Hospitals, schools and offices want absent doctors, teachers and colleagues to be present in a room, able to move about and talk at eye level. We rent and sell such visits and need a telepresence robot: a wheeled base that carries a tablet-like screen upright, with cameras, microphones and loudspeakers, driven by a remote pilot. It works indoors among people, glass walls and open stairs, and must detect all three. Our own technicians repair it on site with hand tools, with the robot standing. It charges on our existing dock.

The maker has machining, sheet-metal and assembly shops, and regional suppliers of plastics, castings, forgings, extrusions, rubber, gears, springs, electronics and finishes.

| Item | Target or limit |
|---|---|
| Volume | 500 a year |
| Height, width, length | at most 1,800, 550, 600 mm |
| Mass | at most 55 kg |
| Picture, portrait | at least 240 mm wide |
| Main camera above the floor | 1.40 to 1.75 m |
| Speed | at least 0.8 m/s |
| Stop from full speed, level floor | within 0.3 m |
| Ramp | 6 degrees, driving, and standing without power |
| Door sill | 20 mm, square edge |
| Stability | stands on 10 degrees in any direction |
| Run time | 8 h at an average of 70 W |
| Dock | 29.2 V, 5 A; two sprung pins 24 mm apart, touching 20 to 27 mm above the floor |
| Emergency stop | EN 60204-1 category 0, reachable by a bystander |
| Noise when driving | at most 45 dB(A) at 1 m |
| Unit cost | at most €4,500 |

## Design

The brief pulls two ways. The camera has to be at eye height, yet the base may be only 550 by 600 mm and must stand on 10 degrees and cross a 20 mm sill. So the mass goes low and the head stays light. I work with 45 kg, or 441 N.

A two-wheeled balancing base would be small, but it falls when the power goes, which a category 0 stop makes certain. I take two driven wheels in front and two casters behind. The robot turns on the spot, so the head needs no pan drive; that saves a motor and a bearing against the cost limit.

**Getting over the sill**

A driven wheel that starts from rest against a square 20 mm edge needs a friction of √(R² − (R−20)²)/(R−20). A 125 mm wheel needs 1.08, a 160 mm wheel 0.88 and a 200 mm wheel 0.75. The 200 mm wheel also needs a quarter more torque and a nose 40 mm higher. I choose 160 mm; whether the robot climbs from rest or needs a short run-up stays open.

I estimate the centre of mass at 339 mm high and 114 mm behind the axle. With the casters trailing 337 mm behind the axle, they carry 441 × 114/337 = 149 N and the drive wheels 292 N. A 75 mm caster against the full sill would need a push of 1.9 times its load, 283 N, or a friction of 0.97 at the tyres. An acetal keel between the casters therefore rides up the sill on a 13 degree ramp, from either direction. Its flat runs 7 mm above the floor, so the casters meet a step of only 7 mm. That takes 0.72 × 149 = 107 N, a friction of 0.37 at the tyres. Sliding up the keel before that takes about as much, with a friction of 0.25 on the sill's edge, and asks 0.47 at the tyres.

Four wheels on a rigid base would leave one in the air on uneven floors. The casters hang on a passive rocker beam that swings 4 degrees each way, 7 mm at each caster.

**Drive and stopping**

On the ramp gravity asks 46 N, acceleration at 0.5 m/s² 23 N and rolling about 9 N. That is 78 N, or 3.1 N·m a wheel. A small fast motor with gears is the usual cheap answer, but at 106 rpm it needs a large reduction, and tooth noise counts against it in a ward. I use direct-drive hub motors rated at 4 N·m, 12 N·m peak. Climbing the sill takes 146 N × 53 mm = 7.7 N·m a wheel, within the peak. At 106 rpm the robot does 0.89 m/s.

Each wheel turns on a sealed 6004 and a sealed 6002 on a fixed steel axle of 20 mm, bored 10 mm for the leads. At ten times the static wheel load, 1,460 N × 41 mm gives 60 N·m at the clamp, about 90 MPa, which is little for 42CrMo4. Rim, covers and stator carrier are turned aluminium: at 1,000 wheels a year, casting tools would still leave every seat to be machined.

A direct drive rolls away without power, so each axle block carries a bought spring-applied brake of 4 N·m. Together they hold 100 N at the floor against the ramp's 46 N. On the level they slow the robot at 2.2 m/s², in 0.18 m plus the reaction time. It would tip forward only at 441 × 114/339 = 148 N.

The stop button sits in a pocket in the head's top. Its two contacts lie either side of the main relay's coil, and the drives' enable comes off the same coil. Pressing it opens the relay, blocks the motor drives and drops both brakes with no software involved.

**A low, heavy base**

The chassis is one laser-cut steel plate, 12 mm thick and about 13 kg: datum, ballast and cable floor at once. A light folded tray would need separate ballast. The dock's 29.2 V suits eight LiFePO4 cells in series, 25.6 V nominal. A 24 Ah pack stores 614 Wh, which lasts 8.8 h at 70 W. It lies between the wheels. The dock contacts sit on the underside, 24 mm apart and 23.5 mm above the floor.

A lidar on the rear deck looks round the robot, a radar behind the nose looks for glass, and four floor sensors look for stairs, two from the head's chin and two behind the casters.

**Carrying the head**

A straight post under the head would land on the battery. The support therefore starts at the tail, leans forward at 27 degrees and bends upright, which brings the head back over the wheelbase. A round tube is stronger for its weight, but needs welded ends and cables threaded without their plugs. I use a 140 × 25 mm flat bar of 6061-T6, roll bent. Its rear grooves take power on one side and data on the other, laid in from behind. The lower of its two windows lets the lidar see rearward between the legs.

Those legs are the bar's critical section, with a modulus of about 2,500 mm³. My estimate for the sill at full speed is 390 N·m, or 156 MPa against a yield of 240 MPa. At the foot, the M8 bolts then see up to about 5.6 kN each, whichever way it bends.

An 18.5 inch panel is only 230 mm wide in portrait. A 21.5 inch one gives 268 × 476 mm. It hangs on a folded 5 mm aluminium plate, which also carries the computer, boards and cameras and bolts to the spine through a short length of hollow extrusion. No cover lies in the load path from head to base.

**Covers and small parts**

At 500 a year thermoforming has the cheaper tools, but it gives no screw wells, ribs or locating lips. I mould the larger covers in PC-ABS and keep the moulds simple to hold the cost: the rear shell has no slides, and its side and top holes are drilled in a jig. Brackets, tray and splash walls are laser-cut and folded galvanised sheet, with no tools to pay off. Casters, brakes, lidar, display and computer are bought.

**Building and repairing it**

Blocks, rocker and keel go on the chassis first, then motors, boards, battery and harness, then the spine with its cables. The base shell comes down along the spine, snaps onto two ball studs and takes two screws from above. The head is built on a bench without its rear shell and bolted on with four M6. In reverse order the covers come off with the robot standing, and the motors slide out sideways once the base is propped up and their caps are off. The axle blocks, rocker post, foot block and keel are screwed from below, so changing them means laying the robot down.

**Against the brief**

The model that follows still lacks the service stand demanded under repair, which holds up its release.

- Volume: met; the processes are chosen for 500 a year.
- Size: met; 1,620 mm over the stop button, 456 mm over the wheel discs, 525 mm long.
- Mass: met, 45.4 kg.
- Picture: met, 268 mm. Camera: met, 1,580 mm.
- Speed: met, 0.89 m/s.
- Stop: 0.18 m plus reaction time; to be tested. Down the ramp the brakes alone would need 0.33 m from full speed, so the drives, which feel the slope in the motors' current, hold the robot to 0.6 m/s there. At (100 − 46)/45 = 1.2 m/s² it then stops in 0.15 m plus the reaction time. The motors at their peak would brake with 2 × 12/0.08 = 300 N and tip it, so the drives keep total braking to 100 N. Neither limit is in the model yet; both must be proven in the drives' firmware.
- Ramp: met, 3.1 of 4 N·m driving, 100 against 46 N standing.
- Sill: to be tested, both for grip from rest and for strength. If the tyres don't reach a friction of 0.88 on a smooth sill, they need a softer compound. The spine's 156 MPa is below yield but above the fatigue strength of 6061-T6, about 97 MPa, so the life of its legs over repeated sills has to be worked out; if it is too short, the legs must be wider. A 4 mm plate in the head would be the tightest place: I estimate 155 MPa at its neck joint, of 193 MPa. That is too thin a margin above people, so the plate is 5 mm, for 155 × (4/5)² = 99 MPa and about 0.4 kg more.
- Stability: about 19 degrees forward, on an estimated centre of mass. Sideways the rocker yields first, and I count on no more than 15; to be tested.
- Run time: met with a new battery, 8.8 h. At four fifths of its capacity it gives 7 h, so our technicians replace the pack earlier, once its gauge shows less than 8 × 70/25.6 = 21.9 Ah.
- Dock: met; contacts 24 mm apart and 23.5 mm up, within 20 to 27 mm, and 8 × 3.65 = 29.2 V, with 5 A through a 7 A fuse.
- Emergency stop: the circuit is laid out for category 0; to be tested. The button, 1,620 mm up, is in reach of a standing adult, but not of every child or wheelchair user. A second, lower one isn't in the model; the buyer has yet to say whether they count as bystanders. A robot with no power can only be dragged against its brakes, with 100 N. Pushed forward above 441 × 114/100 = 503 mm it tips. Pulled backward, with its casters swung in to 293 mm behind the axle, it stands up to 441 × 179/100 = 789 mm, so a sign on the spine's back, 320 to 410 mm above the floor, says to pull it backward, gripped there.
- Noise: to be tested.
- People, glass and stairs: to be tested. Reverse is held to 0.3 m/s because the rear floor sensors see only a short way. No sensor looks for glass in reverse, so the computer lets the robot back only over ground that it has just driven forward.
- Repair standing: met for covers, battery and boards; missed for the motors, brakes and casters, which need the base propped up, and for axle blocks, rocker post, foot block and keel. A service stand with a jack must hold it upright and clear of the floor for all these; its footing has to be worked out.
- Unit cost: not costed; parts, tools and assembly must be priced against the €4,500 before release. The fixed head, slide-free shell mould and folded sheet parts serve it.

design.py (build123d, millimetres) builds the pieces and their assembly, and ends with product, the parts list, where each made piece names the folder of its shop programs. Its other words: bodies: what moves as one, the first standing still; joins: how the copies of a body hold; joints: a tree, each at 0 in the pose drawn; holds_by: the pair that keeps a setting, or hand, or load; flexible: thin and springy; stops: copies that meet at the end of a range; rolls: how it runs on the floor; cables: drawn only; order: each copy with the way it comes from, and how far; show: about six seconds of the product at work; along: threaded on before the wire is fixed; yearly: how many are made in a year; spec: the ratings, loads, sizes and flows of such a product; drives: what moves each axis. Part 1 of 3:

FILE: design.py
"""Telepresence robot: a base on two hub motors and two casters, a curved spine, and a screen head."""

import functools
import math

from build123d import *


SUB = Mode.SUBTRACT
UP = (Align.CENTER, Align.CENTER, Align.MIN)
DOWN = (Align.CENTER, Align.CENTER, Align.MAX)
SIDES = (-1, 1)
PITCH = {3: 0.5, 4: 0.7, 5: 0.8, 6: 1, 8: 1.25, 10: 1.5}
CLEAR = {3: 3.4, 4: 4.5, 5: 5.5, 6: 6.6, 8: 9}
CORE = {3: 2.5, 4: 3.3, 5: 4.2, 6: 5, 8: 6.8, 10: 8.5}
TAP_DEPTH = {3: 7.5, 4: 9, 6: 17, 8: 16}  # of blind threads
SUNK = {6: 13.6, 8: 18.1}  # countersinks for ISO 10642
DOWEL, DOWEL_PRESS, DOWEL_SLIP, DOWEL_DEPTH = 5, 4.98, 5.02, 10
DOWEL_SLOT, DOWEL_SLOT_DEPTH, DOWEL_LEAD = 6, 9, 0.5  # the second dowel of each pair stands in a slot, which takes up the scatter of their distance
PILOT = 2.3  # for 2.9 screws in plastic
EDGE_BREAK = 0.5  # on cut edges that a hand meets
SHUT_OFF, INSIDE_R, ROOT_R = 3.5, 1.3, 0.8  # mouldings: the lean of edges where steel shuts on steel, the radius between walls, and that at ribs and bosses


def pairs(*spots):
    """Each spot on both sides of the centre line."""
    return [(s * x, *rest) for s in SIDES for x, *rest in spots]


def corners(dx, dy, x=0, y=0):
    return [(x + a * dx, y + b * dy) for a in SIDES for b in SIDES]


def symmetric(half):
    return [*half, *((-x, y) for x, y in reversed(half))]


def polar(r, angle):
    return r * math.cos(math.radians(angle)), r * math.sin(math.radians(angle))


def tan(angle):
    return math.tan(math.radians(angle))


# ---- Base: origin on the floor under the middle of the drive axle, front toward -y
AXLE_Z, WHEEL_X, WHEEL_R = 80, 203, 80
NOSE_R, CREASE, ARCH_R, SKIRT_Z = 91, 7, 84, 26
SKIRT_RAMP, SKIRT_REAR = (112, 130), 31  # behind the wheels the skirt rises, so that a sill meets the steel chassis
DECK_MID, TAIL_TOP = (220, 138), 81
TAIL_Y, TAIL_R, SEAM_Y = 431, 32, 368  # the tail and its seam
SHELL, EDGE_R, SEAM = 3, 6.5, 0.4
ARCH_TOE, NOSE_GAP = (94, 41), 0.5  # the arch widens at its rear foot, so that the shell lifts off past the wheel
DECK_NOTCH, DECK_SCREWS = (72, 337), pairs((40, 361))  # half width and front edge of the gap ahead of the spine
FLANK_Y = (-110, 0, 110, 220, 330, 450)
FLANK = {10: (226, 228, 229, 211, 186, 153), 95: (220, 221, 215, 192, 163, 132), 180: (211, 208, 195, 170, 138, 107)}  # half widths by height
LIDAR_Y, LIDAR_R, LIDAR_Z, LIDAR_SPLIT, LIDAR_TOP = 263, 45, 140, 161, 190
MOUND_R, MOUND_Z, MOUND_FALL, MOUND_FLARE, MOUND_LEAN = 51, 158, 2.8, 12.3, 25
CHASSIS_T, CHASSIS_FRONT = 12, -86
FLOOR = SKIRT_Z + CHASSIS_T
HORN = [(220, CHASSIS_FRONT), (220, -73), (176, -73)]  # backs the bumper's end ahead of each tyre
CHASSIS_OUTLINE = [*HORN, (176, 88), (217, 88), (217, 125), (198, 225), (173, 335), (150, 403), (125, 423)]
STRIP_HALF, STRIP_END_R, STRIP_LEG_HALF, STRIP_TOP = 225, 6, 172, 34
STRIP_SECTION = [(-94, 26), (-86, 26), (-86, FLOOR), (-73, FLOOR), (-73, FLOOR + 3), (-88.6, FLOOR + 3), (-88.6, STRIP_TOP), (-92, STRIP_TOP), (-94, 29)]
STRIP_SCREWS = pairs((30, -79.5), (140, -79.5))
# The shell snaps onto two ball studs and is screwed from above to two pillars, so it comes off with the robot standing
FRONT_PILLAR, FRONT_PILLARS, REAR_PILLAR, REAR_PILLARS = 100, pairs((155, -45)), 80, pairs((156, 258))
STUD_FLANGE, SOCKET = 1.5, (10, 8)
RIBS = ((0, 160, 340), (60, 153, 340), (120, 145, 460), (172, 136, 460))  # y, lower edge, length
TAIL_POST, TAIL_SCREWS = 35, pairs((127, 387))
TAIL_NOTCH = (71.5, 409)  # half width and rear edge of the gap round the spine
# The main switch stands on a bracket of the chassis, and the tail cover lifts off over its knob with no lead on it
SWITCH_AT, SWITCH_BODY, SWITCH_FLAT, SWITCH_HOLE, SWITCH_SHAFT = (92, 403, 80), (28, 22), 7, 16.2, 19
KNOB_R, KNOB_Z, TURRET_R, TURRET_TOP, TURRET_HOLE = 12, 12, 18, 94, 26
SWITCH_STRIP, SWITCH_STEP, SWITCH_PAD, SWITCH_SCREWS = (378, 406), (55, 74), (26, 24), [(63, 385), (63, 399)]  # the bracket: its span in y, its toe and leg in x, its top
REAR_SENSORS = pairs((101, 403))  # 110 behind the reversing casters; at the 0.3 m/s allowed in reverse it stops in 70
SENSOR_EARS, SENSOR_SLOT, SENSOR_EAR_T = 16, (22, 14), 2.5
# A splash wall on each side parts the boards from the tyre and the caster
WALL_T, WALL_X, WALL_Y, WALL_END, WALL_KNEE, WALL_HIGH = 1.5, 177, (42, 243), 53, 90, (108, 70)
WALL_FOOT, WALL_SIDE_FOOT, WALL_REAR_FOOT = 15, (94, 205), (80, 138)
WALL_SCREWS = [(184, 106), (184, 192), (109, 234.5)]
BATTERY, BATTERY_Y, BATTERY_PORT = (200, 180, 96), 45, (46, 72)
CHASSIS_WINDOW = (150, 130, 10)  # lightens the plate under the battery's tray
TRAY_T, TRAY_FRONT, TRAY_REAR, TRAY_SIDE, TRAY_TAB = 1.5, -68, 157, 25, (50, 56)
STRAP_T, STRAP_W, STRAP_X, STRAP_FOOT, STRAP_HOLE, STRAP_PAD = 2, 20, 65, 21, 13, 4
STRAP_HALF = BATTERY[1] / 2 + 0.8
STRAP_SCREWS = corners(STRAP_X, STRAP_HALF + STRAP_HOLE, 0, BATTERY_Y)
RADAR_Z, RADAR_HOLES = 72, pairs((14, 0))
CONTACT_Y, CONTACT_X, CONTACT_PLUG, CONTACT_FLANGE, CONTACT_EARS = 195, 12, (46, 24), (52, 48, 3), 18.5
BRACKET_T, BRACKET_HALF, BRACKET_FOOT, BRACKET_Y, BRACKET_TOP = 2, 50, 73, (229, 255), (68, 293)
BRACKET_SCREWS, LIDAR_SCREWS = pairs((64, 235), (64, 249)), corners(22, 18, 0, LIDAR_Y)

# ---- Hub motor: z along the axle, outward, from the middle of the tyre
RIM_R, RIM_HALF, COVER_R, COVER_T, OUTER_SEAT, INNER_SEAT = 73, 22, 71, 4, 14, -18
MAGNET_R, STATOR_R, CARRIER_R, STACK = 62, 55, 38, (-13, 9)
COVER_BOLTS = [polar(66, 30 + 60 * k) for k in range(6)]
AXLE_END, AXLE_TIP, AXLE_COLLAR, AXLE_FLAT, AXLE_BORE, AXLE_BORE_END, AXLE_TAP = -76, 13.6, -41, 8.5, 10, -9, 10
INNER_BEARING, OUTER_BEARING, WEB, PRELOAD_GAP = -31, 5, -4, 0.6
KEY, KEY_Z, KEY_LENGTH, KEY_FLOOR, KEY_TOP = 5, 0.5, 8, 4.5, 9.8  # DIN 6885 AB: the outer end is square
KEYWAY_Z, KEYWAY = KEY_Z + KEY / 4, (KEY_LENGTH + KEY / 2, KEY)
WINDOW_Z, WINDOW = -12, (13, 7)
AXLE_PROFILE = [(9.2, AXLE_END), (9.99, AXLE_END + 0.8), (9.99, AXLE_COLLAR), (12.5, AXLE_COLLAR), (12.5, INNER_BEARING - PRELOAD_GAP), (9.99, INNER_BEARING - PRELOAD_GAP), (9.99, -19.4),
                (9.75, -18.5), (9.75, WEB), (7.495, WEB), (7.495, AXLE_TIP - 0.6), (6.9, AXLE_TIP)]  # sliding seats for the standing inner rings of a 6004 and a 6002
FINGER_HOLES, FINGER_HOLE, FINGER_POCKET = [polar(65.5, 60 * k) for k in range(6)], 7, (8.5, 3.5)  # through the outer cover, blind in the rim
RIM_OUTER_BORE = [(COVER_R + 0.6, RIM_HALF), (COVER_R, RIM_HALF - 0.6), (COVER_R, OUTER_SEAT), (60, OUTER_SEAT)]
RIM_INNER_BORE = [(COVER_R + 0.6, -RIM_HALF), (COVER_R, 0.6 - RIM_HALF), (COVER_R, INNER_SEAT), (MAGNET_R + 0.6, INNER_SEAT), (MAGNET_R, INNER_SEAT + 0.6),
                  (MAGNET_R, STACK[1]), (60, STACK[1])]
PILOT_R = COVER_R - 0.02
OUTER_COVER = [(14, 2.5), (19.5, 2.5), (20, 3), (20, OUTER_SEAT), (PILOT_R - 0.5, OUTER_SEAT), (PILOT_R, OUTER_SEAT + 0.5), (PILOT_R, OUTER_SEAT + COVER_T)]
OUTER_COVER_BORE = [(16.6, OUTER_SEAT + COVER_T), (15.99, OUTER_SEAT + COVER_T - 0.6), (15.99, OUTER_BEARING), (14, OUTER_BEARING)]  # N7 seat for a 6002
RING_R, RING_T, RING_LIP = (24, 30), 3, -16  # the encoder ring lies on the inner cover's face
BOSS_R, BOSS_SQUARE, BOSS_FLATS, BOSS_LEAD = 26, 48, 8, 0.5  # four flats on the bearing's boss carry the brake's disc
INNER_COVER_IN = [(RING_R[0] - 0.3, RING_LIP), (RING_R[0] - 0.02, RING_LIP - 0.3), (RING_R[0] - 0.02, INNER_SEAT), (PILOT_R - 0.5, INNER_SEAT), (PILOT_R, INNER_SEAT - 0.5)]
INNER_COVER_OUT = [(BOSS_R - BOSS_LEAD, INNER_BEARING), (BOSS_R, INNER_BEARING + BOSS_LEAD), (BOSS_R, -RIM_HALF), (PILOT_R, -RIM_HALF)]
INNER_COVER_BORE = [(21.6, INNER_BEARING), (20.99, INNER_BEARING + 0.6), (20.99, INNER_BEARING + 12), (18, INNER_BEARING + 12), (18, RING_LIP)]  # N7 seat for a 6004
CARRIER_END, CARRIER_NOTCH = -15, 10
CARRIER_PROFILE = [(9.5, OUTER_BEARING), (9.5, 4), (13, 4), (13, 1.5), (CARRIER_R - 0.6, 1.5), (CARRIER_R - 0.02, 0.9), (CARRIER_R - 0.02, STACK[0]), (40, STACK[0]), (40, CARRIER_END)]
CARRIER_BORE = [(34, CARRIER_END), (34, WEB), (8, WEB), (7.51, WEB + 0.5), (7.51, OUTER_BEARING)]
END_WASHER = (19.5, 2)
# The sensor board is a full ring that parts the wiring from the turning cover. Its plugs and all leads lie on its back, and it presses the leads into the lead clamp's notches
SENSOR_BOLTS, SENSOR_GAP, SENSOR_BOARD = [polar(19, 60 + 120 * k) for k in range(3)], 7, (14.5, 32.5)  # bore and rim
SENSOR_SEAT = WEB - SENSOR_GAP
HALL_PLUG, SENSOR_PLUG, PLUG_MOUTH = (22, 8), (0, -28), 2.6  # both open toward +y
PHASE_D, SENSOR_D, PHASE_Y, SENSOR_Y = 4, 3, 1.7, -2.4  # the two leads, and where they lie in the axle's bore
CLAMP_RING, CLAMP_T, CLAMP_BOSS, CLAMP_RIB, CLAMP_RIBS, CLAMP_SQUEEZE = (11, 23.5), 2, 7, 9, (16, 20), 0.3
# A spring-applied brake is screwed to each axle block; its disc slides on the inner cover's flats
BRAKE_R, BRAKE_FACE, BRAKE_BORES, BRAKE_MAGNET, BRAKE_LEAD = 40, -24, (13.5, 27.5), 9, 34
BRAKE_DISC_R, BRAKE_DISC_Z, BRAKE_DISC_T, BRAKE_BOLTS = 33, -28.5, 3, [polar(37, 30 + 120 * k) for k in range(3)]
DISC_T, TYRE_SHOULDER, PRY_NOTCH = 3, 6, (12, 5, 1.2)
BLOCK, BLOCK_BOLTS, BLOCK_DOWELS = (35, 75, 66), corners(10, 17.5), [(0, -17.5), (0, 17.5)]
BLOCK_X = WHEEL_X + AXLE_COLLAR - BLOCK[0] / 2
BLOCK_AXIS = AXLE_Z - FLOOR
BLOCK_H, BLOCK_BORE, CAP, CAP_R = BLOCK_AXIS + AXLE_FLAT - 1, 20, (33, 50, 20), 5
BLOCK_SLOT = CAP[1] + 1  # between the two ears that carry the brake

# ---- Rocker and casters
ROCKER_Y, ROCKER_Z, ROCKER_SWING = 315, 83, 4
CASTER_X, CASTER_Z, CASTER_R, TRAIL, CASTER_HOLE = 102, 88, 37.5, 22, 66
BEAM_T, BEAM_BORE, BUSH_FLANGE, PIVOT = 20, 14, 1.4, 10
BEAM_OUTLINE = [(30, -13), (48, CASTER_Z - ROCKER_Z), (115, CASTER_Z - ROCKER_Z), (115, 15)]
POST, POST_SLOT, POST_FLOOR, POST_BOLTS, POST_DOWELS, PAD_X = (60, 50, 58), 23.5, 27, corners(22, 18), pairs((22, 0)), 24
TUNNEL = (26, 16, 4)  # width, height, corner of the cable way
# A keel between the casters rides up a sill on a 13 degree ramp, forward or in reverse, and leaves them a step of 7; it clears the crest of a 6 degree ramp
SKID_W, SKID_ENDS, SKID_FLAT, SKID_TIP, SKID_CLEAR = 20, (226, 414), (295, 345), 3, 7
SKID_SCREWS, SKID_SEAT, SKID_WELL = [(0, 275), (0, 365)], 5, 11

# ---- Spine: origin on its front face, where the bend begins
SPINE_AT, SPINE_W, SPINE_T, SPINE_EDGE = (0, 108, 850), 140, 25, 2
SPINE_RISE, SPINE_R, SPINE_LEAN, SPINE_LEG = 310, 970, 27, 400
WINDOW_W, WINDOW_R, WINDOW_CHAMFER = 108, 12, 1.5
UPPER_WINDOW, LOWER_WINDOW = (21, 230), (61, 171)  # above the bend; up from the foot
# The lower window's legs have a section modulus of 2,500 mm3: a 20 mm sill at full speed stresses them to about 155 MPa, of the 240 that 6061-T6 bears
GROOVE_X, GROOVE_W, GROOVE_DEPTH, GROOVE_BREAK, GROOVE_COVER, SPINE_CABLE = 62, 6, 6.5, 0.3, 1.2, 5
SIGN_Y, SIGN = 340, (90, 100, 0.5)  # up from the foot, on the spine's back: 320 to 410 above the floor, where a dead robot is safely pulled
FOOT_BOLTS, FOOT_DOWELS = pairs((39, 11), (39, 31)), pairs((14, 21))
FOOT_HALF, FOOT_FRONT, FOOT_DEPTH, FOOT_TOP = 48, 354, 45, 95
FOOT_SCREWS, FOOT_PINS = pairs((23, 363), (23, 383)), pairs((39, 363))
BORE = {6: (11, 6.5), 8: (14, 8.5)}  # counterbores
BEND_X, BEND_Y = polar(1, SPINE_LEAN)
# The foot's front face: y up along the spine, z out of it toward the front.
SPINE_FOOT = Plane((0, SPINE_R * (1 - BEND_X) + SPINE_LEG * BEND_Y, -SPINE_R * BEND_Y - SPINE_LEG * BEND_X), x_dir=(1, 0, 0), z_dir=(0, -BEND_X, -BEND_Y))
FOOT_FACE = Plane(Vector(SPINE_AT) + SPINE_FOOT.origin, x_dir=(1, 0, 0), z_dir=SPINE_FOOT.z_dir)

# ---- Head: origin at the middle of the face's lower edge, y up, z toward the rear
HEAD_Y, HEAD_Z, HEAD_W, HEAD_H, HEAD_D, HEAD_R = 30, 1062, 288, 550, 72, 14
HEAD = Plane((0, HEAD_Y, HEAD_Z), x_dir=(-1, 0, 0), z_dir=(0, 1, 0))
SKIN, DRAFT = 2.5, 1
PICTURE, PICTURE_Y, MODULE = (268, 476), 251, (278, 488, 10.5)  # 21.5 inch, 16:9, with a narrow border on all four sides
EYE_Y, EYE_R, EYE_HOLE, EYE_PROUD, DOME_R = 518, 20, 18.5, 3, 17.5
RING_PROFILE = [(EYE_HOLE - 0.45, 2.4), (EYE_HOLE - 0.05, 2), (EYE_HOLE - 0.05, 0), (EYE_R, 0), (EYE_R, 0.8 - EYE_PROUD), (EYE_R - 0.8, -EYE_PROUD)]
RING_BORE = [(DOME_R + 0.05, -EYE_PROUD), (DOME_R + 0.05, 1.2 - EYE_PROUD), (16, 1.2 - EYE_PROUD), (16, 2.4)]
# The inside and the back of the head
PLATE_Z, PLATE_T, PLATE_R, PLATE_HALF, PLATE_FOOT, PLATE_TOP = 17, 5, 5, 133, 28.5, 541.5
PLATE_BACK, PLATE_BEND = PLATE_Z + PLATE_T, PLATE_R + PLATE_T  # a bend begins so far inside its flange's outer face
WEB_HALF, WEB_FOOT, WEB_TOP = PLATE_HALF - PLATE_BEND, PLATE_FOOT + PLATE_BEND, PLATE_TOP - PLATE_BEND
SIDE_FLANGE, FOOT_FLANGE, TOP_FLANGE = (WEB_FOOT, 490, 18), (90, 45), (40, 104, 28)  # spans, then the height
DISPLAY_SCREWS, SHELL_SCREWS, FRAME_SCREWS = pairs((110, 58), (110, 444)), pairs((112, 100), (112, 302), (112, 504)), pairs((60, EYE_Y))
SHELL_POST, BOARD_POST, CAMERA_POST, CHIN_POST = 25, 10, 8, 31
WIDE_POST = 6  # the wide camera's lens stands up in the dome and looks out over the ring
CAMERA_X, CAMERA_HOLES, LENS_SLOT, CAMERA_TONGUE = 8, 12, (32, 15), (40, 36)
ZOOM_SCREWS, WIDE_SCREWS = ([(s * CAMERA_X, EYE_Y + k * CAMERA_HOLES) for k in SIDES] for s in SIDES)
DEPTH_EARS, DEPTH_Y, DEPTH_WINDOW, WINDOW_CORNER = 51, 475, (84, 20), 6
CHIN_Z, CHIN, CHIN_SCREWS, FLOOR_CAMERA_X = 43, (252, 57, 2), pairs((83, 42)), -67
CHIN_MIDDLE, CHIN_R, FLOOR_LENS, FLOOR_CAMERA_LEAD = SKIN + 0.3 + CHIN[1] / 2, 1, 15, 11
# The front floor sensors look down from the chin. Their axes meet the floor 320 ahead of the axle; their 45 degree fields reach 900 ahead and 350 beyond each tyre.
# From 0.89 m/s the robot stops in 230, a reading's delay included
SENSOR_X, SENSOR_TILT, SENSOR_TAB, SENSOR_ALONG, SENSOR_WINDOW = 107, 20, (22, 46), 24, (24, 35.5)  # window: its side and middle
TAB_WAY, TAB_UP = Vector(0, *polar(1, 90 + SENSOR_TILT)), Vector(0, *polar(1, SENSOR_TILT))
TAB_ROOT = Vector(0, WEB_FOOT, PLATE_BACK + PLATE_R) - TAB_UP * PLATE_R
SENSOR_TABS = [Plane(TAB_ROOT + TAB_WAY * SENSOR_ALONG + (s * SENSOR_X, 0, 0), x_dir=TAB_WAY, z_dir=TAB_UP) for s in SIDES]
MICS, MIC_Z = [x for x, in pairs((50,), (90,))], 36
COMPUTER, COMPUTER_Y, CONTROLLER, CONTROLLER_AT = (146, 102), 305, (90, 56), (50, 420)
PORT_Y, PORT_H, USB_UP, USB_DOWN, PORT_X = 45, 10, (-54, -34, -14), (-34, -14), 9  # HDMI above and the supply below lie at PORT_X
ANGLED_PLUG, USB_W, HDMI_W = (14, 14), 16, 20  # length and height; widths
COMPUTER_SCREWS = corners(COMPUTER[0] / 2 - 4, COMPUTER[1] / 2 - 4, 0, COMPUTER_Y)
CONTROLLER_SCREWS = corners(CONTROLLER[0] / 2 - 4, CONTROLLER[1] / 2 - 4, *CONTROLLER_AT)
LVDS_SLOT, ANTENNA_HOLES = (50, 374, 36, 8), pairs((84, 520))
NECK, NECK_Y, NECK_WALLS = (100, 56), 67, (7, 12)
NECK_D = SPINE_AT[1] - HEAD_Y - PLATE_BACK
NECK_BOLTS, NECK_DOWELS, NECK_COVER_SCREWS = corners(35, 16, 0, NECK_Y), pairs((16, 50)), pairs((16, 82))
NECK_SCREWS = pairs((36, 50), (36, 88), (12, 88))  # the upper row holds the back plate down along the block's edge
NECK_GAP, NECK_COVER = (144, 130), (162, 116, 80, 38)  # width and height; width, height, middle, depth
CHIN_LIP = (NECK_GAP[0] - 0.8, 26)
LID, LID_R, LID_Y, LID_OPENING, LID_SCREWS = (188, 232, 2), 8, 268, (172, 200), corners(70, 108, 0, 268)
LID_VENTS = [(x, y) for x in (-36, 36) for y in range(-4, 81, 7)]
EXHAUST = [(x, y) for x in (-50, 50) for y in range(506, 535, 7)]
VENT, LID_BAY = (60, 3), (110, 156)  # the opening reaches down to the hub board's plugs: width and lower edge
# The stop button stands in a pocket of the head's top: it is reached from every side and pressed down, between the wheels
STOP_Z, STOP_POCKET, STOP_FLOOR, STOP_HOLE = 52, (60, 32), 540, 16.2  # pocket: width and front wall; 16 mm panel hole
STOP_SEAT = Plane((0, STOP_FLOOR + (HEAD_D - STOP_Z) * tan(DRAFT), STOP_Z), x_dir=(1, 0, 0), z_dir=(0, 1, tan(DRAFT)))

# ---- Speaker pod: origin on the head's side, z outward, y toward the rear
POD_HALF, POD_END_R, POD_Z = 64, 14, 34.5
POD_TIP, POD_TIP_R, POD_FRONT_R, POD_BLEND, POD_REAR = (15.5, 28.5), 16, 73, 20, 4
CLOTH, POD_WALL = 0.5, 2
# The pods' cloth runs on round the foot of the screen; in the head's frame
BAND_OUTLINE = symmetric([(HEAD_W / 2 - 0.6, 0.6), (HEAD_W / 2 - 0.6, 2 * POD_HALF), (PICTURE[0] / 2 + 0.5, 2 * POD_HALF), (PICTURE[0] / 2 + 0.5, PICTURE_Y - PICTURE[1] / 2 - 0.5)])
BAND_R = 1.5
GRILLE_SLOT, GRILLE_SLOTS = (19, 3.5), [(x, y) for x in range(-33, 34, 22) for y in range(-21, 4, 6)]
BAFFLE, SPEAKER_X, SPEAKER_HOLE = (-10, 20), 22.5, 17.5
BOX_HALF, BOX_FRONT, BOX_REAR, BOX_TOP = 48, -27, 25, 35
BOX_SCREWS, GRILLE_SCREWS, POD_LEAD = pairs((22, 14)), pairs((55, -18)), (0, 12)
PODS = [Plane((s * (HEAD_W / 2 - (POD_Z - SKIN) * tan(DRAFT)), POD_HALF, POD_Z), x_dir=(0, s, 0), z_dir=(s, 0, tan(DRAFT))) for s in SIDES]

# ---- Circuit boards: outline, and each connector's kind and middle
PCB, PCB_POST = 1.6, 8
# On each board, plugs of one kind have one pin-out, so a lead fits only where it does no harm
BOARDS = {
    "Motor drive": ((68, 115), {"J1": ("VH2", 17, -4), "J2": ("VH3", 0, -50), "J3": ("XH8", -10, 52), "J4": ("XH4", 16, 52), "J5": ("XH2", -24, 14)}),
    "Power board": ((140, 66), {"J1": ("XT30", 54, -25), "J2": ("VH6", 44, 25), "J3": ("VH3", 35, -25), "J4": ("VH2", 14, -25), "J5": ("VH2", 0, -25),
                                "J6": ("VH4", 16, 25), "J7": ("XH8", -34, -26)}),
    "Safety board": ((100, 60), {"J1": ("XH8", -29, -24), "J2": ("XH4", -9, -24), "J3": ("PH5", 18, -24), "J4": ("XH3", 4.5, -24), "J5": ("XH4", 33, -24),
                                 "J6": ("XH6", -30, 24), "J7": ("PH4", -10, 24), "J8": ("PH4", 6, 24), "J9": ("XH5", 28, 24)}),
    "Hub board": ((180, 64), {"J1": ("VH4", 62, -17), "J2": ("XH5", -62, -17), "J3": ("VH2", 60, 24), "J4": ("XH2", 44, 26), "J5": ("XH2", 32, 26), "J6": ("XH6", 10, 26),
                              "J7": ("XH3", -10, 26), "J8": ("XH4", -28, 26), "J9": ("XH4", -46, 26), "J10": ("XH4", -62, 26), "J11": ("PH4", -80, -14), "J12": ("PH4", 80, -14)}),
    "Audio board": ((160, 60), {"J1": ("XH3", -28, -24), "J2": ("XH2", 30, -24), "J3": ("XH4", -64, -24), "J4": ("XH4", 64, -24),
                                "J5": ("PH2", -62, 24), "J6": ("PH2", -50, 24), "J7": ("PH2", 50, 24), "J8": ("PH2", 62, 24)}),
}
PLUG_PINS = {"PH": (2, 0.75, 0.55), "XH": (2.5, 1, 0.53), "VH": (3.96, 1.7, 0.55), "XT": (5, 1.8, 0)}  # pitch, hole, offset
PLUG_AMPS = {"PH": 2, "XH": 3, "VH": 10}
PLUGS = {**{f"PH{n}": (2 * n + 1.9, 4.5, 8) for n in (2, 4, 5)}, **{f"XH{n}": (2.5 * n + 2.4, 5.8, 9.8) for n in (2, 3, 4, 5, 6, 8)},
         **{f"VH{n}": (3.96 * n, 8.5, 16.5) for n in (2, 3, 4, 6)}, "XT30": (10.2, 5.2, 16.5)}
BASE_BOARDS = [("Motor drive", -140, 100), ("Motor drive", 140, 100), ("Power board", -102, 193), ("Safety board", 85, 193)]
HEAD_BOARDS = [("Hub board", 0, 135), ("Audio board", 0, 206)]


def board_holes(name, x=0, y=0):
    w, h = BOARDS[name][0]
    return corners(w / 2 - 4, h / 2 - 4, x, y)


def sensor_ears(x=0, y=0):
    return [(x + s * SENSOR_EARS, y) for s in SIDES]


BASE_BOARD_SCREWS = [spot for board in BASE_BOARDS for spot in board_holes(*board)]
HEAD_BOARD_SCREWS = [*(spot for board in HEAD_BOARDS for spot in board_holes(*board)), *COMPUTER_SCREWS, *CONTROLLER_SCREWS]
FLOOR_SENSOR_SCREWS = [spot for sensor in REAR_SENSORS for spot in sensor_ears(*sensor)]
CONTACT_SCREWS = [(0, CONTACT_Y + s * CONTACT_EARS) for s in SIDES]
SUNK_M6 = [*((s * BLOCK_X + x, y) for s in SIDES for x, y in BLOCK_BOLTS), *((x, ROCKER_Y + y) for x, y in POST_BOLTS)]
CHASSIS_DOWELS = [*((s * BLOCK_X + x, y) for s in SIDES for x, y in BLOCK_DOWELS), *((x, ROCKER_Y + y) for x, y in POST_DOWELS), *FOOT_PINS]
CHASSIS_TAPPED = {3: BASE_BOARD_SCREWS + FLOOR_SENSOR_SCREWS, 4: STRIP_SCREWS + TAIL_SCREWS + BRACKET_SCREWS + CONTACT_SCREWS + FRONT_PILLARS + REAR_PILLARS + pairs(*WALL_SCREWS) + SWITCH_SCREWS,
                  5: STRAP_SCREWS + SKID_SCREWS}
CHASSIS_SUNK = {6: SUNK_M6, 8: FOOT_SCREWS}


# ======== Features

def at(spots, z=0, plane=Plane.XY, flip=False):
    """Places on a plane, z along its normal; flip turns them over."""
    return [plane.location * Location((x, y, z), (180 * flip, 0, 0)) for x, y in spots]


def bore(d, depth):
    Cylinder(d / 2, depth, align=DOWN, mode=SUB)


def drilled(d, depth, point=140):
    """A blind hole that ends in the drill's point."""
    bore(d, depth)
    with Locations((0, 0, -depth)):
        Cone(0, d / 2, d / 2 / tan(point / 2), align=DOWN, mode=SUB)


def tapped(d, depth=None, point=140):
    depth = depth or TAP_DEPTH[d]
    bore(d, depth)
    drilled(CORE[d], depth + 3 * PITCH[d], point)


def countersink(across, d):
    Cone(d / 2, across / 2, (across - d) / 2, align=DOWN, mode=SUB)


def boss(d, height, taper=0.7, mode=Mode.ADD):
    """A moulded boss or core pin, d across at its free end, which lies at the place; it widens along +z."""
    Cone(d / 2, d / 2 + height * tan(taper), height, align=UP, mode=mode)


def outline(points, plane=Plane.XY):
    with BuildSketch(plane) as sketch:
        with BuildLine():
            Polyline(*points, close=True)
        make_face()
    return sketch.sketch


def turned(points):
    """The solid that a profile of (radius, z) sweeps about z."""
    with BuildPart() as piece:
        revolve(outline(points, Plane.XZ), Axis.Z)
    return piece.part


def drafted(size, radius, z0, z1, draft=DRAFT, centre=(0, 0)):
    """A rounded block of that size at z0, narrowing toward z1."""
    with BuildPart() as block:
        for z in (z0, z1):
            inset = abs(z - z0) * tan(draft)
            with BuildSketch(Plane.XY.offset(z)):
                with Locations(centre):
                    RectangleRounded(size[0] - 2 * inset, size[1] - 2 * inset, radius - inset)
        loft()
    return block.part


def inside_corners(part):
    """The sharp edges at which two faces of a piece meet in an inside corner."""
    faces = {}
    for face in part.faces():
        for edge in face.edges():
            faces.setdefault(edge, []).append((face.normal_at(edge @ 0.5), edge % 0.5))
    return ShapeList(edge for edge, sides in faces.items() if len(sides) == 2 and sides[0][0].cross(sides[1][0]).dot(sides[0][1]) < -0.3)


def folded(path, t, plane, r=None):
    """The section of a sheet bent at each corner of its centre line, inner radius r or else t."""
    with BuildSketch(plane) as section:
        with BuildLine():
            FilletPolyline(*path, radius=(r or t) + t / 2)
        trace(line_width=t)
    return section.sketch


# ======== Base covers

@functools.cache
def base_body(inset=0):
    """The base's skin, or the surface that lies inset under it: nose, deck, leaning flanks and the lidar's mound."""
    with BuildPart() as flanks:
        for z, halves in FLANK.items():
            with BuildSketch(Plane.XY.offset(z)):
                with BuildLine():
                    right = [(x - 1.04 * inset, y) for x, y in zip(halves, FLANK_Y)]
                    left = [(-x, y) for x, y in right]
                    Spline(right)
                    Spline(left)
                    Line(right[0], left[0])
                    Line(right[-1], left[-1])
                make_face()
        loft()
    with BuildPart() as mound:
        for z in (100, 180):
            with BuildSketch(Plane.XY.offset(z)):
                with BuildLine():
                    r = MOUND_R + (MOUND_Z - z) * tan(MOUND_LEAN) - 1.1 * inset
                    x, y = polar(r, MOUND_FLARE)
                    y += LIDAR_Y
                    toe = x + y * tan(MOUND_FLARE)
                    Polyline((x, y), (toe, 0), (-toe, 0), (-x, y))
                    ThreePointArc((x, y), (0, LIDAR_Y + r), (-x, y))
                make_face()
        loft()
        split(bisect_by=Plane((0, LIDAR_Y, MOUND_Z - inset), z_dir=(0, tan(MOUND_FALL), 1)), keep=Keep.BOTTOM)
        split(bisect_by=Plane.XZ.offset(-8), keep=Keep.BOTTOM)
        if inset == SHELL:  # the mound's ridge is rounded on the inside only
            fillet(mound.faces().sort_by(Axis.Z)[-1].edges().sort_by(Axis.Y)[1:], SHELL / 2)
    with BuildPart() as body:
        with BuildSketch(Plane.YZ):
            with BuildLine():
                r = NOSE_R - inset
                nose = [(y, AXLE_Z + z) for y, z in (polar(r, a) for a in (178.5, 135, 90 - CREASE))]
                tail = (TAIL_Y - 4 - inset, TAIL_TOP - 0.7 * inset)
                Polyline(nose[0], (-r - 1.6, 15), (TAIL_Y + 0.7 - inset, 15), tail)
                ThreePointArc(*nose)
                ThreePointArc(nose[2], (DECK_MID[0], DECK_MID[1] - 1.02 * inset), tail)
            make_face()
        extrude(amount=250, both=True)
        add(flanks.part, mode=Mode.INTERSECT)
        fillet([e for e in body.edges() if e.center().Y > TAIL_Y - 15 and abs(e.center().X) > 100 and 30 < e.center().Z < 65], TAIL_R - inset)
        fillet([e for e in body.edges() if e.center().Z > 20 and (e.center().Y < 300 and abs(e.center().X) > 100 or e.center().Y >= 300 and e.center().Z > 70)], EDGE_R - inset)
        add(mound.part)
        if not inset:  # the mound's foot
            fillet(inside_corners(body.part), SHELL / 2)
    return body.part


def wheel_arches(draft=1):
    """Room for both wheels and, ahead of them, the bumper strip."""
    with BuildPart() as arches:
        with BuildSketch(Plane.YZ):
            with BuildLine():
                y, z = polar(ARCH_R, draft)
                flare = y + (AXLE_Z + z - STRIP_TOP) * tan(draft)
                sill, (toe, knee) = STRIP_TOP + NOSE_GAP, ARCH_TOE
                Polyline((-y, AXLE_Z + z), (-flare, sill), (-200, sill), (-200, 0), (toe, 0), (toe, SKIRT_Z), (y + (AXLE_Z + z - knee) * tan(draft), knee), (y, AXLE_Z + z))
                ThreePointArc((-y, AXLE_Z + z), (0, AXLE_Z + ARCH_R), (y, AXLE_Z + z))
            make_face()
        extrude(amount=320, both=True)
    return arches.part


def skirt_relief():
    """What the skirt gives up behind the wheels."""
    start, full = SKIRT_RAMP
    with BuildPart() as relief:
        extrude(outline([(start, 0), (start, SKIRT_Z), (full, SKIRT_REAR), (TAIL_Y, SKIRT_REAR), (TAIL_Y, 0)], Plane.YZ), 320, both=True)
    return relief.part


def deck_gap(inset=0):
    """The gap in the deck that lets the shell rise under the leaning spine."""
    half, front = DECK_NOTCH
    return drafted((2 * (half - inset), 100 - 2 * inset), 4 - inset, 85, 135, centre=(0, front + 50))


def seam(behind=0):
    """The plane between the shell and the tail cover; it faces the front."""
    return Plane((0, SEAM_Y + behind, 100), z_dir=(0, -1, -tan(DRAFT)))


@functools.cache
def make_base_shell():
    with BuildPart() as bosses:
        with Locations(at(FRONT_PILLARS, FLOOR + FRONT_PILLAR + STUD_FLANGE)):
            boss(SOCKET[0] + 4, 30)
            Cone(SOCKET[0] / 2, SOCKET[0] / 2 - 0.3, 30, align=UP, mode=SUB)
        with Locations(at(REAR_PILLARS, FLOOR + REAR_PILLAR)):
            boss(13, 30, 1)
        for y, z, length in RIBS:
            add(drafted((length, 2.5), 0.6, z + 26, z, 0.6, (0, y)))
        add(base_body(SHELL / 2), mode=Mode.INTERSECT)
    with BuildPart() as shell:
        add(base_body())
        add(base_body(SHELL), mode=SUB)
        split(bisect_by=Plane.XY.offset(SKIRT_Z))
        split(bisect_by=seam())
        add(wheel_arches(), mode=SUB)
        add(skirt_relief(), mode=SUB)
        add(deck_gap(), mode=SUB)
        with Locations((0, LIDAR_Y, LIDAR_Z + 10)):
            boss(2 * LIDAR_R + 1.6, 20, 1, SUB)
        creases = [e @ 0.5 for e in inside_corners(shell.part)]
        add(bosses.part)
        fillet([e for e in inside_corners(shell.part) if e @ 0.5 not in creases], ROOT_R)
        with Locations(at(REAR_PILLARS, FLOOR + REAR_PILLAR + SKIN)):
            boss(8.4, 30, 1, SUB)
            bore(CLEAR[4], SKIN)
    return shell.part


def switch_turret(inset=0):
    """The level collar round the main switch's knob on the sloping tail."""
    with BuildPart() as turret:
        with Locations(at([SWITCH_AT[:2]], TURRET_TOP - inset, flip=True)):
            boss(2 * (TURRET_R - inset), 25, 1)
    return turret.part


@functools.cache
def make_tail_cover():
    seat = FLOOR + TAIL_POST
    with BuildPart() as wells:
        with Locations(at(TAIL_SCREWS, seat)):
            boss(13, 40, 1)
        add(base_body(SHELL / 2), mode=Mode.INTERSECT)
    with BuildPart() as cover:
        add([base_body(), switch_turret()])
        add([base_body(SHELL), switch_turret(SKIN)], mode=SUB)
        split(bisect_by=Plane.XY.offset(SKIRT_REAR))
        split(bisect_by=seam(SEAM), keep=Keep.BOTTOM)
        add(wells.part)
        fillet(inside_corners(cover.part), INSIDE_R)
        with Locations(at(TAIL_SCREWS, seat + SKIN)):
            boss(8.4, 40, 1, SUB)
            bore(CLEAR[4], SKIN)
        with Locations(at([SWITCH_AT[:2]], TURRET_TOP)):
            bore(TURRET_HOLE, SKIN)
        half, rear = TAIL_NOTCH
        add(drafted((2 * half, 100), 3, 110, 80, centre=(0, rear - 50)), mode=SUB)
    return cover.part


def make_deck_insert():
    with BuildPart() as insert:
        add(base_body())
        add(base_body(SHELL), mode=SUB)
        with Locations(at(DECK_SCREWS, FOOT_TOP)):
            boss(12, 20, 1)
        add(base_body(), mode=Mode.INTERSECT)
        add(deck_gap(SEAM), mode=Mode.INTERSECT)
        split(bisect_by=seam())
        with Locations(at(DECK_SCREWS, FOOT_TOP + SKIN)):
            boss(8.4, 20, 1, SUB)
            bore(CLEAR[4], SKIN)
    return insert.part


def make_bumper_strip():
    with BuildPart() as strip:
        extrude(outline(STRIP_SECTION, Plane.YZ), STRIP_HALF, both=True)
        with Locations(at(pairs((STRIP_LEG_HALF + 50, CHASSIS_FRONT)), STRIP_TOP)):
            Box(100, 40, 20, align=UP, mode=SUB)
        with BuildSketch(Plane.XY):
            with Locations((0, STRIP_SECTION[0][0] + 30)):
                RectangleRounded(2 * STRIP_HALF, 60, STRIP_END_R)
        extrude(amount=60, mode=Mode.INTERSECT)
        with Locations(at(STRIP_SCREWS, FLOOR + 3)):
            bore(CLEAR[4], 3)
    return strip.part


# ======== Chassis and its fittings

def chassis_flat():
    with BuildSketch() as flat:
        add(outline(symmetric(CHASSIS_OUTLINE)))
        fillet(flat.vertices(), 6)
        with Locations(pairs((CASTER_X, ROCKER_Y))):
            Circle(CASTER_HOLE, mode=SUB)
        with Locations(REAR_SENSORS):
            RectangleRounded(*SENSOR_SLOT, 3, mode=SUB)
        with Locations((0, BATTERY_Y)):
            RectangleRounded(*CHASSIS_WINDOW, mode=SUB)
        with Locations((0, CONTACT_Y)):
            RectangleRounded(CONTACT_PLUG[0] + 0.6, CONTACT_PLUG[1] + 0.6, 6, mode=SUB)
    return flat.sketch


def make_chassis():
    with BuildPart() as plate:
        extrude(chassis_flat(), CHASSIS_T, dir=(0, 0, 1))
        chamfer(plate.edges().filter_by(Plane.XY), EDGE_BREAK)
        for d, spots in CHASSIS_TAPPED.items():
            with Locations(at(spots, flip=True)):
                bore(d, CHASSIS_T)
                countersink(d + 2 * EDGE_BREAK, d)
        for d, spots in CHASSIS_SUNK.items():
            with Locations(at(spots, flip=True)):
                bore(CLEAR[d], CHASSIS_T)
                countersink(SUNK[d], CLEAR[d])
        with Locations(at(CHASSIS_DOWELS, flip=True)):
            bore(DOWEL_PRESS, CHASSIS_T)
            countersink(DOWEL + 2 * EDGE_BREAK, DOWEL_PRESS)
    return plate.part


def dowel_seats(places, depth=DOWEL_DEPTH):
    """A reamed hole for the first dowel and, for the second, a slot that points at it; both have a lead-in."""
    hole, slot = places
    with Locations(hole):
        drilled(DOWEL_SLIP, depth)
        countersink(DOWEL + 2 * DOWEL_LEAD, DOWEL_SLIP)
    face = Plane(slot.position, x_dir=hole.position - slot.position, z_dir=slot.z_axis.direction)
    for grow, deep, taper in ((0, DOWEL_SLOT_DEPTH, 0), (2 * DOWEL_LEAD, DOWEL_LEAD, 45)):
        with BuildSketch(face) as mouth:
            SlotOverall(DOWEL_SLOT + grow, DOWEL_SLIP + grow)
        extrude(mouth.sketch, -deep, taper=taper, mode=SUB)


def tunnel(plane, length):
    w, h, r = TUNNEL
    with BuildSketch(plane) as section:
        RectangleRounded(w, 2 * h, r)
    extrude(section.sketch, length, both=True, mode=SUB)


def make_axle_block():
    with BuildPart() as block:
        Box(*BLOCK, align=UP)
        with Locations((0, 0, BLOCK_H)):
            Box(BLOCK[0], BLOCK_SLOT, BLOCK[2], align=UP, mode=SUB)
        with Locations(at([(y, BLOCK_AXIS + z) for y, z in BRAKE_BOLTS], BLOCK[0] / 2, Plane.YZ)):
            tapped(3)
        with Locations(at([(0, BLOCK_AXIS)], BLOCK[0] / 2, Plane.YZ)):
            bore(BLOCK_BORE, BLOCK[0])
            countersink(BLOCK_BORE + 1.6, BLOCK_BORE)
        with Locations(at(BLOCK_BOLTS, BLOCK_H), at(BLOCK_BOLTS, flip=True)):
            tapped(6)
        dowel_seats(at(BLOCK_DOWELS, flip=True))
    return block.part


def make_axle_cap():
    with BuildPart() as cap:
        with BuildSketch():
            RectangleRounded(*CAP[:2], CAP_R)
            with Locations(BLOCK_BOLTS):
                Circle(CLEAR[6] / 2, mode=SUB)
        extrude(amount=CAP[2])
    return cap.part


def make_rocker_post():
    with BuildPart() as post:
        Box(*POST, align=UP)
        with Locations((0, 0, POST_FLOOR)):
            Box(POST[0], POST_SLOT, POST[2], align=UP, mode=SUB)
        tunnel(Plane.XZ, POST[1])
        with Locations(at([(0, ROCKER_Z - FLOOR)], POST[1] / 2, Plane.XZ)):
            bore(PIVOT, POST[1])
            countersink(PIVOT + 1, PIVOT)
        with Locations(at(POST_BOLTS, flip=True)):
            tapped(6)
        dowel_seats(at(POST_DOWELS, flip=True))
    return post.part


def beam_flat():
    with BuildSketch() as flat:
        add(outline(symmetric(BEAM_OUTLINE)))
        fillet(flat.vertices(), 3)
    return flat.sketch


def make_rocker_beam():
    with BuildPart() as beam:
        extrude(beam_flat(), BEAM_T, dir=(0, 0, 1))
        with Locations((0, 0, BEAM_T)):
            bore(BEAM_BORE, BEAM_T)
            countersink(BEAM_BORE + 1, BEAM_BORE)
        with Locations(at(pairs((CASTER_X, BEAM_T / 2)), -BEAM_OUTLINE[1][1], Plane.XZ)):
            bore(10, 10)  # M10 caster stems
    return beam.part


def skid_flat():
    """The keel's side, as (y, z) under the chassis."""
    (front, rear), drop = SKID_ENDS, SKID_CLEAR - SKIRT_Z
    with BuildSketch() as flat:
        add(outline([(front, 0), (front, -SKID_TIP), *((y, drop) for y in SKID_FLAT), (rear, -SKID_TIP), (rear, 0)]))
        fillet(flat.vertices().group_by(Axis.Y)[0], 40)
    return flat.sketch


def make_sill_skid():
    with BuildPart() as skid:
        with BuildSketch(Plane.YZ):
            add(skid_flat())
        extrude(amount=SKID_W / 2, both=True)
        with Locations(at(SKID_SCREWS)):
            bore(CLEAR[5], SKID_SEAT)
        with Locations(at(SKID_SCREWS, -SKID_SEAT)):
            bore(SKID_WELL, SKIRT_Z)
    return skid.part


FOOT_SLOPE = Plane(FOOT_FACE.origin - Vector(0, FOOT_FRONT, FLOOR), x_dir=(1, 0, 0), z_dir=FOOT_FACE.z_dir)


def make_foot_block():
    with BuildPart() as block:
        Box(2 * FOOT_HALF, FOOT_DEPTH, FOOT_TOP - FLOOR, align=(Align.CENTER, Align.MIN, Align.MIN))
        split(bisect_by=FOOT_SLOPE)
        tunnel(Plane.XZ, 60)
        with Locations(at([(x, y - FOOT_FRONT) for x, y in FOOT_SCREWS], flip=True), at(FOOT_BOLTS, 0, FOOT_SLOPE, flip=True)):
            tapped(8)
        with Locations(at([(x, y - FOOT_FRONT) for x, y in DECK_SCREWS], FOOT_TOP - FLOOR)):
            tapped(4)
        dowel_seats(at([(x, y - FOOT_FRONT) for x, y in FOOT_PINS], flip=True))
        dowel_seats(at(FOOT_DOWELS, 0, FOOT_SLOPE, flip=True))
    return block.part


TRAY_HALF = BATTERY[0] / 2 + 2 * TRAY_T + 0.2
TRAY_SPAN = (BATTERY_Y - 80, BATTERY_Y + 80)
TRAY_FACE = TRAY_FRONT - 2 * TRAY_T


def make_battery_tray():
    t = TRAY_T
    with BuildPart() as tray:
        with Locations((0, (TRAY_FRONT + TRAY_REAR) / 2)):
            Box(2 * (TRAY_HALF - 2 * t), TRAY_REAR - TRAY_FRONT, t, align=UP)
        x = TRAY_HALF - t / 2
        extrude(folded([(-x, TRAY_SIDE), (-x, t / 2), (x, t / 2), (x, TRAY_SIDE)], t, Plane.XZ.offset(-BATTERY_Y)), (TRAY_SPAN[1] - TRAY_SPAN[0]) / 2, both=True)
        y = TRAY_FACE + t / 2
        extrude(folded([(y, TRAY_TAB[1]), (y, t / 2), (0, t / 2)], t, Plane.YZ), TRAY_TAB[0] / 2, both=True)
        with Locations(at(STRAP_SCREWS, t)):
            bore(CLEAR[5], t)
        with Locations(at([(x, RADAR_Z - FLOOR) for x, _ in RADAR_HOLES], -TRAY_FACE, Plane.XZ)):
            bore(CLEAR[3], t)
    return tray.part


STRAP_H = BATTERY[2] + STRAP_PAD + STRAP_T
STRAP_PATH = symmetric([(STRAP_HALF + STRAP_FOOT, STRAP_T / 2), (STRAP_HALF + STRAP_T / 2, STRAP_T / 2), (STRAP_HALF + STRAP_T / 2, STRAP_H - STRAP_T / 2)])


def make_battery_strap():
    with BuildPart() as strap:
        extrude(folded(STRAP_PATH, STRAP_T, Plane.XZ), STRAP_W / 2, both=True)
        with Locations(at(pairs((STRAP_HALF + STRAP_HOLE, 0)), STRAP_T)):
            bore(CLEAR[5] + 0.5, STRAP_T)
    return strap.part


def wall_side():
    """The splash wall beside the tyre, as (y, z), between its bends."""
    (y0, y1), (high, low), bend = WALL_Y, WALL_HIGH, 2 * WALL_T
    return [(y0, bend), (y1 - bend, bend), (y1 - bend, low), (y1 - 4 * bend, low), (WALL_KNEE, high), (y0, high)]


def make_left_splash_wall():
    t, (y0, y1), (x0, x1) = WALL_T, WALL_SIDE_FOOT, WALL_REAR_FOOT
    x, y = WALL_X - t / 2, WALL_Y[1] - t / 2
    with BuildPart() as wall:
        extrude(outline(wall_side(), Plane.YZ.offset(x)), t / 2, both=True)
        extrude(folded([(x, y - 3 * t), (x, y), (WALL_END, y)], t, Plane.XY.offset(2 * t)), WALL_HIGH[1] - 2 * t, dir=(0, 0, 1))
        extrude(folded([(x, 3 * t), (x, t / 2), (WALL_X - t + WALL_FOOT, t / 2)], t, Plane.XZ.offset(-y0)), y1 - y0, dir=(0, 1, 0))
        extrude(folded([(y, 3 * t), (y, t / 2), (WALL_Y[1] - WALL_FOOT, t / 2)], t, Plane.YZ.offset(x0)), x1 - x0, dir=(1, 0, 0))
        with Locations(at(WALL_SCREWS, t)):
            bore(CLEAR[4] + 0.5, t)
    return wall.part

def make_right_splash_wall():
    with BuildPart() as wall:
        add(make_left_splash_wall())
        mirror(about=Plane.YZ, mode=Mode.REPLACE)
    return wall.part


BRACKET_H = LIDAR_Z - FLOOR
BRACKET_PATH = symmetric([(BRACKET_FOOT, BRACKET_T / 2), (BRACKET_HALF - BRACKET_T / 2, BRACKET_T / 2), (BRACKET_HALF - BRACKET_T / 2, BRACKET_H - BRACKET_T / 2)])
LIDAR_LEAD = 14


def make_lidar_bracket():
    t, (y0, y1) = BRACKET_T, BRACKET_Y
    with BuildPart() as bracket:
        extrude(folded(BRACKET_PATH, t, Plane.XZ.offset(LIDAR_Y - (y0 + y1) / 2)), (y1 - y0) / 2, both=True)
        with Locations((0, (y0 + BRACKET_TOP[1]) / 2 - LIDAR_Y, BRACKET_H)):
            Box(BRACKET_TOP[0], BRACKET_TOP[1] - y0, t, align=DOWN)
        with Locations(at([(x, y - LIDAR_Y) for x, y in BRACKET_SCREWS], t)):
            bore(CLEAR[4] + 0.5, t)
        with Locations(at([(x, y - LIDAR_Y) for x, y in LIDAR_SCREWS], BRACKET_H)):
            bore(CLEAR[3], t)
        with Locations((0, 0, BRACKET_H)):
            bore(LIDAR_LEAD, t)
    return bracket.part


SWITCH_H = SWITCH_AT[2] - FLOOR


def switch_hole():
    """A 16 mm panel hole with a flat."""
    with BuildSketch() as hole:
        Circle(SWITCH_HOLE / 2)
        split(bisect_by=Plane.YZ.offset(SWITCH_FLAT + 0.1), keep=Keep.BOTTOM)
    return hole.sketch


def make_switch_bracket():
    t, (y0, y1), (toe, leg), (x, y, _) = BRACKET_T, SWITCH_STRIP, SWITCH_STEP, SWITCH_AT
    with BuildPart() as bracket:
        extrude(folded([(toe, t / 2), (leg, t / 2), (leg, SWITCH_H - t / 2), (x, SWITCH_H - t / 2)], t, Plane.XZ.offset(-y0)), y1 - y0, dir=(0, 1, 0))
        with BuildSketch(Plane((x, y, SWITCH_H))):
            RectangleRounded(*SWITCH_PAD, 3)
        extrude(amount=-t)
        with BuildSketch(Plane((x, y, SWITCH_H))):
            add(switch_hole())
        extrude(amount=-t, mode=SUB)
        with Locations(at(SWITCH_SCREWS, t)):
            bore(CLEAR[4] + 0.5, t)
    return bracket.part


CONTACT_DROP, CONTACT_SOLE = CHASSIS_T + 0.5, 3
CONTACT_RELIEF = (2.5, 0.6)  # width and depth of a groove under the flange, so that the root's radius clears the chassis
CONTACT_PROFILE = [(7, -2), (8, -1), (8, 0), (2.5, 0), (2.5, 14.4), (1.9, 15)]
CONTACT_NUT, TERMINAL_T = 4.7, 0.8
TERMINAL_Z = CONTACT_SOLE + CONTACT_NUT  # the terminal lies between two nuts, so no plastic is in its grip


def make_contact_block():
    wide, deep = CONTACT_RELIEF
    with BuildPart() as block:
        add(drafted(CONTACT_FLANGE[:2], 6, 0, CONTACT_FLANGE[2]))
        add(drafted((CONTACT_PLUG[0] + 2 * wide, CONTACT_PLUG[1] + 2 * wide), 6 + wide, 0, deep, 45), mode=SUB)
        add(drafted(CONTACT_PLUG, 6, deep, -CONTACT_DROP))
        fillet(block.edges().group_by(Axis.Z)[0], CONTACT_SOLE - 0.5)
        add(drafted((CONTACT_PLUG[0] - 5, CONTACT_PLUG[1] - 5), 3.5, CONTACT_FLANGE[2], CONTACT_SOLE - CONTACT_DROP), mode=SUB)
        fillet(inside_corners(block.part), INSIDE_R)
        with Locations(at(pairs((CONTACT_X, 0)), CONTACT_SOLE - CONTACT_DROP)):
            bore(5.2, CONTACT_SOLE)
        with Locations(at([(x, y - CONTACT_Y) for x, y in CONTACT_SCREWS], CONTACT_FLANGE[2])):
            bore(CLEAR[4], CONTACT_FLANGE[2])
    return block.part


def make_charging_contact():
    with BuildPart() as contact:
        add(turned([(0, CONTACT_PROFILE[0][1]), *CONTACT_PROFILE, (0, CONTACT_PROFILE[-1][1])]))
    return contact.part


# ======== Hub motor

def make_axle():
    top = Plane.XZ.rotated((0, 0, 180))
    with BuildPart() as axle:
        add(turned([(0, AXLE_END), *AXLE_PROFILE, (0, AXLE_TIP)]))
        with Locations(at([(0, 0)], AXLE_END, flip=True)):
            drilled(AXLE_BORE, AXLE_BORE_END - AXLE_END)
        with Locations((0, 0, AXLE_TIP)):
            tapped(6, AXLE_TAP)
        with Locations((0, AXLE_FLAT, AXLE_COLLAR - 0.5)):
            Box(30, 10, 50, align=(Align.CENTER, Align.MIN, Align.MAX), mode=SUB)
        with BuildSketch(top.offset(KEY_FLOOR)):
            with Locations((0, KEYWAY_Z)):
                SlotOverall(*KEYWAY, rotation=90)
        extrude(amount=10, mode=SUB)
        with BuildSketch(top):
            with Locations((0, WINDOW_Z)):
                SlotOverall(*WINDOW, rotation=90)
        extrude(amount=15, both=True, mode=SUB)
    return axle.part


def make_stator_carrier():
    with BuildPart() as carrier:
        add(turned([*CARRIER_PROFILE, *CARRIER_BORE]))
        with Locations((0, 0, WEB)):
            Box(KEY, KEY_TOP, 10, align=(Align.CENTER, Align.MIN, Align.MIN), mode=SUB)
        with BuildSketch(Plane.XY.offset(CARRIER_END)):
            with Locations((0, CARRIER_R + 2)):
                RectangleRounded(CARRIER_NOTCH, 18, 3.5)
        extrude(amount=20, mode=SUB)
        with Locations(at(SENSOR_BOLTS, WEB, flip=True)):
            bore(3, 6)
    return carrier.part


def make_rim():
    with BuildPart() as rim:
        add(turned([(RIM_R, RIM_HALF), *RIM_OUTER_BORE, *reversed(RIM_INNER_BORE), (RIM_R - 0.6, -RIM_HALF), (RIM_R, 0.6 - RIM_HALF)]))
        with Locations(at(FINGER_HOLES, OUTER_SEAT)):
            bore(*FINGER_POCKET)
        with Locations(at(COVER_BOLTS, OUTER_SEAT), at(COVER_BOLTS, INNER_SEAT, flip=True)):
            tapped(3)
    return rim.part


def make_outer_cover():
    with BuildPart() as cover:
        add(turned([*OUTER_COVER, *OUTER_COVER_BORE]))
        with Locations(at(COVER_BOLTS, OUTER_SEAT + COVER_T)):
            bore(CLEAR[3], COVER_T)
        with Locations(at(FINGER_HOLES, OUTER_SEAT + COVER_T)):
            bore(FINGER_HOLE, COVER_T)
            countersink(FINGER_HOLE + 0.8, FINGER_HOLE)
    return cover.part


def make_inner_cover():
    with BuildPart() as cover:
        add(turned([*INNER_COVER_IN, *reversed(INNER_COVER_OUT), *INNER_COVER_BORE]))
        flat = BOSS_SQUARE / 2
        step = [(flat - BOSS_LEAD, INNER_BEARING), (flat, INNER_BEARING + BOSS_LEAD), (flat, INNER_BEARING + BOSS_FLATS), (BOSS_R + 1, INNER_BEARING + BOSS_FLATS), (BOSS_R + 1, INNER_BEARING)]
        for plane in (Plane.XZ, Plane.YZ):
            for s in SIDES:
                extrude(outline([(s * r, z) for r, z in step], plane), BOSS_R, both=True, mode=SUB)
        with Locations(at(COVER_BOLTS, INNER_SEAT)):
            bore(CLEAR[3], COVER_T)
    return cover.part


def make_lead_clamp():  # it lies on the carrier's web and carries the sensor board
    face = WEB - CLAMP_T
    with BuildPart() as clamp:
        add(ring(2 * CLAMP_RING[0], 2 * CLAMP_RING[1], CLAMP_T, face))
        with Locations(at(SENSOR_BOLTS, SENSOR_SEAT)):
            boss(CLAMP_BOSS, SENSOR_GAP - CLAMP_T, 1)
        for side, d in ((1, PHASE_D), (-1, SENSOR_D)):
            for y in CLAMP_RIBS:
                add(drafted((CLAMP_RIB, CLAMP_T), 0.5, face, SENSOR_SEAT, centre=(0, side * y)))
            with BuildSketch(Plane.XZ.offset(-side * sum(CLAMP_RIBS) / 2)):
                with Locations((0, SENSOR_SEAT)):
                    SlotOverall(2 * (d - CLAMP_SQUEEZE), d, rotation=90)
            extrude(amount=2 * CLAMP_T, both=True, mode=SUB)
        with Locations(at(SENSOR_BOLTS, WEB)):
            bore(CLEAR[3], SENSOR_GAP)
    return clamp.part


def make_end_washer():
    with BuildPart() as washer:
        Cylinder(END_WASHER[0] / 2, END_WASHER[1], align=UP)
        Hole(CLEAR[6] / 2)
    return washer.part


def make_tyre():
    with BuildPart() as tyre:
        Cylinder(WHEEL_R, 2 * RIM_HALF)
        fillet(tyre.edges().filter_by(GeomType.CIRCLE), TYRE_SHOULDER)
        Hole(RIM_R)
    return tyre.part


# Four fingers reach through the outer cover and catch behind it by 0.5, with a 24 degree lead-in and a 45 degree return face.
# They bend by 1.5 %; the disc goes on with about 20 N and comes off with 30 N
FINGERS = [spot for spot in FINGER_HOLES if abs(spot[1]) > 1]
FINGER_BACK, FINGER_W, FINGER_TIP = 2, 3.6, 11  # its back lies so far from the hole's axis
FINGER_PROFILE = [(3.45, RIM_HALF), (3.45, 14.05), (4, 13.5), (4, 13), (3.1, FINGER_TIP)]
DISC_PILOT = [(15.9, RIM_HALF), (15.8, 16.2), (15.3, 15.7), (14.4, 15.7), (14.3, RIM_HALF)]  # centres it in the cover's bore


def make_wheel_disc():
    with BuildPart() as finger:
        add(turned([(0, RIM_HALF), *FINGER_PROFILE, (0, FINGER_TIP)]))
        add(drafted((6, FINGER_W), 0.3, RIM_HALF, FINGER_TIP, 0.6, (FINGER_BACK + 3, 0)), mode=Mode.INTERSECT)
    with BuildPart() as disc:
        with Locations((0, 0, RIM_HALF)):
            Cone(RIM_R, RIM_R - DISC_T * tan(3), DISC_T, align=UP)
        fillet(disc.edges().sort_by(Axis.Z)[-1], 1)
        add(turned(DISC_PILOT))
        with Locations([Location((x, y, 0), (0, 0, 180 * (x < 0))) for x, y in FINGERS]):
            add(finger.part)
        add(pry_notch(), mode=SUB)
    return disc.part


def pry_notch():  # under the disc's edge
    wide, deep, high = PRY_NOTCH
    return drafted((wide, 2 * deep), 2, RIM_HALF, RIM_HALF + high, 5, (0, RIM_R))


# ======== Spine

def spine_line(depth):
    """The spine's course at a depth behind its front face, from the top to the foot."""
    with BuildLine(Plane.YZ) as course:
        Line((depth, SPINE_RISE), (depth, 0))
        JernArc((depth, 0), (0, -1), SPINE_R - depth, SPINE_LEAN)
        foot = SPINE_FOOT.from_local_coords((0, 0, -depth))
        Line((SPINE_R - (SPINE_R - depth) * BEND_X, -(SPINE_R - depth) * BEND_Y), (foot.Y, foot.Z))
    return course.wire()
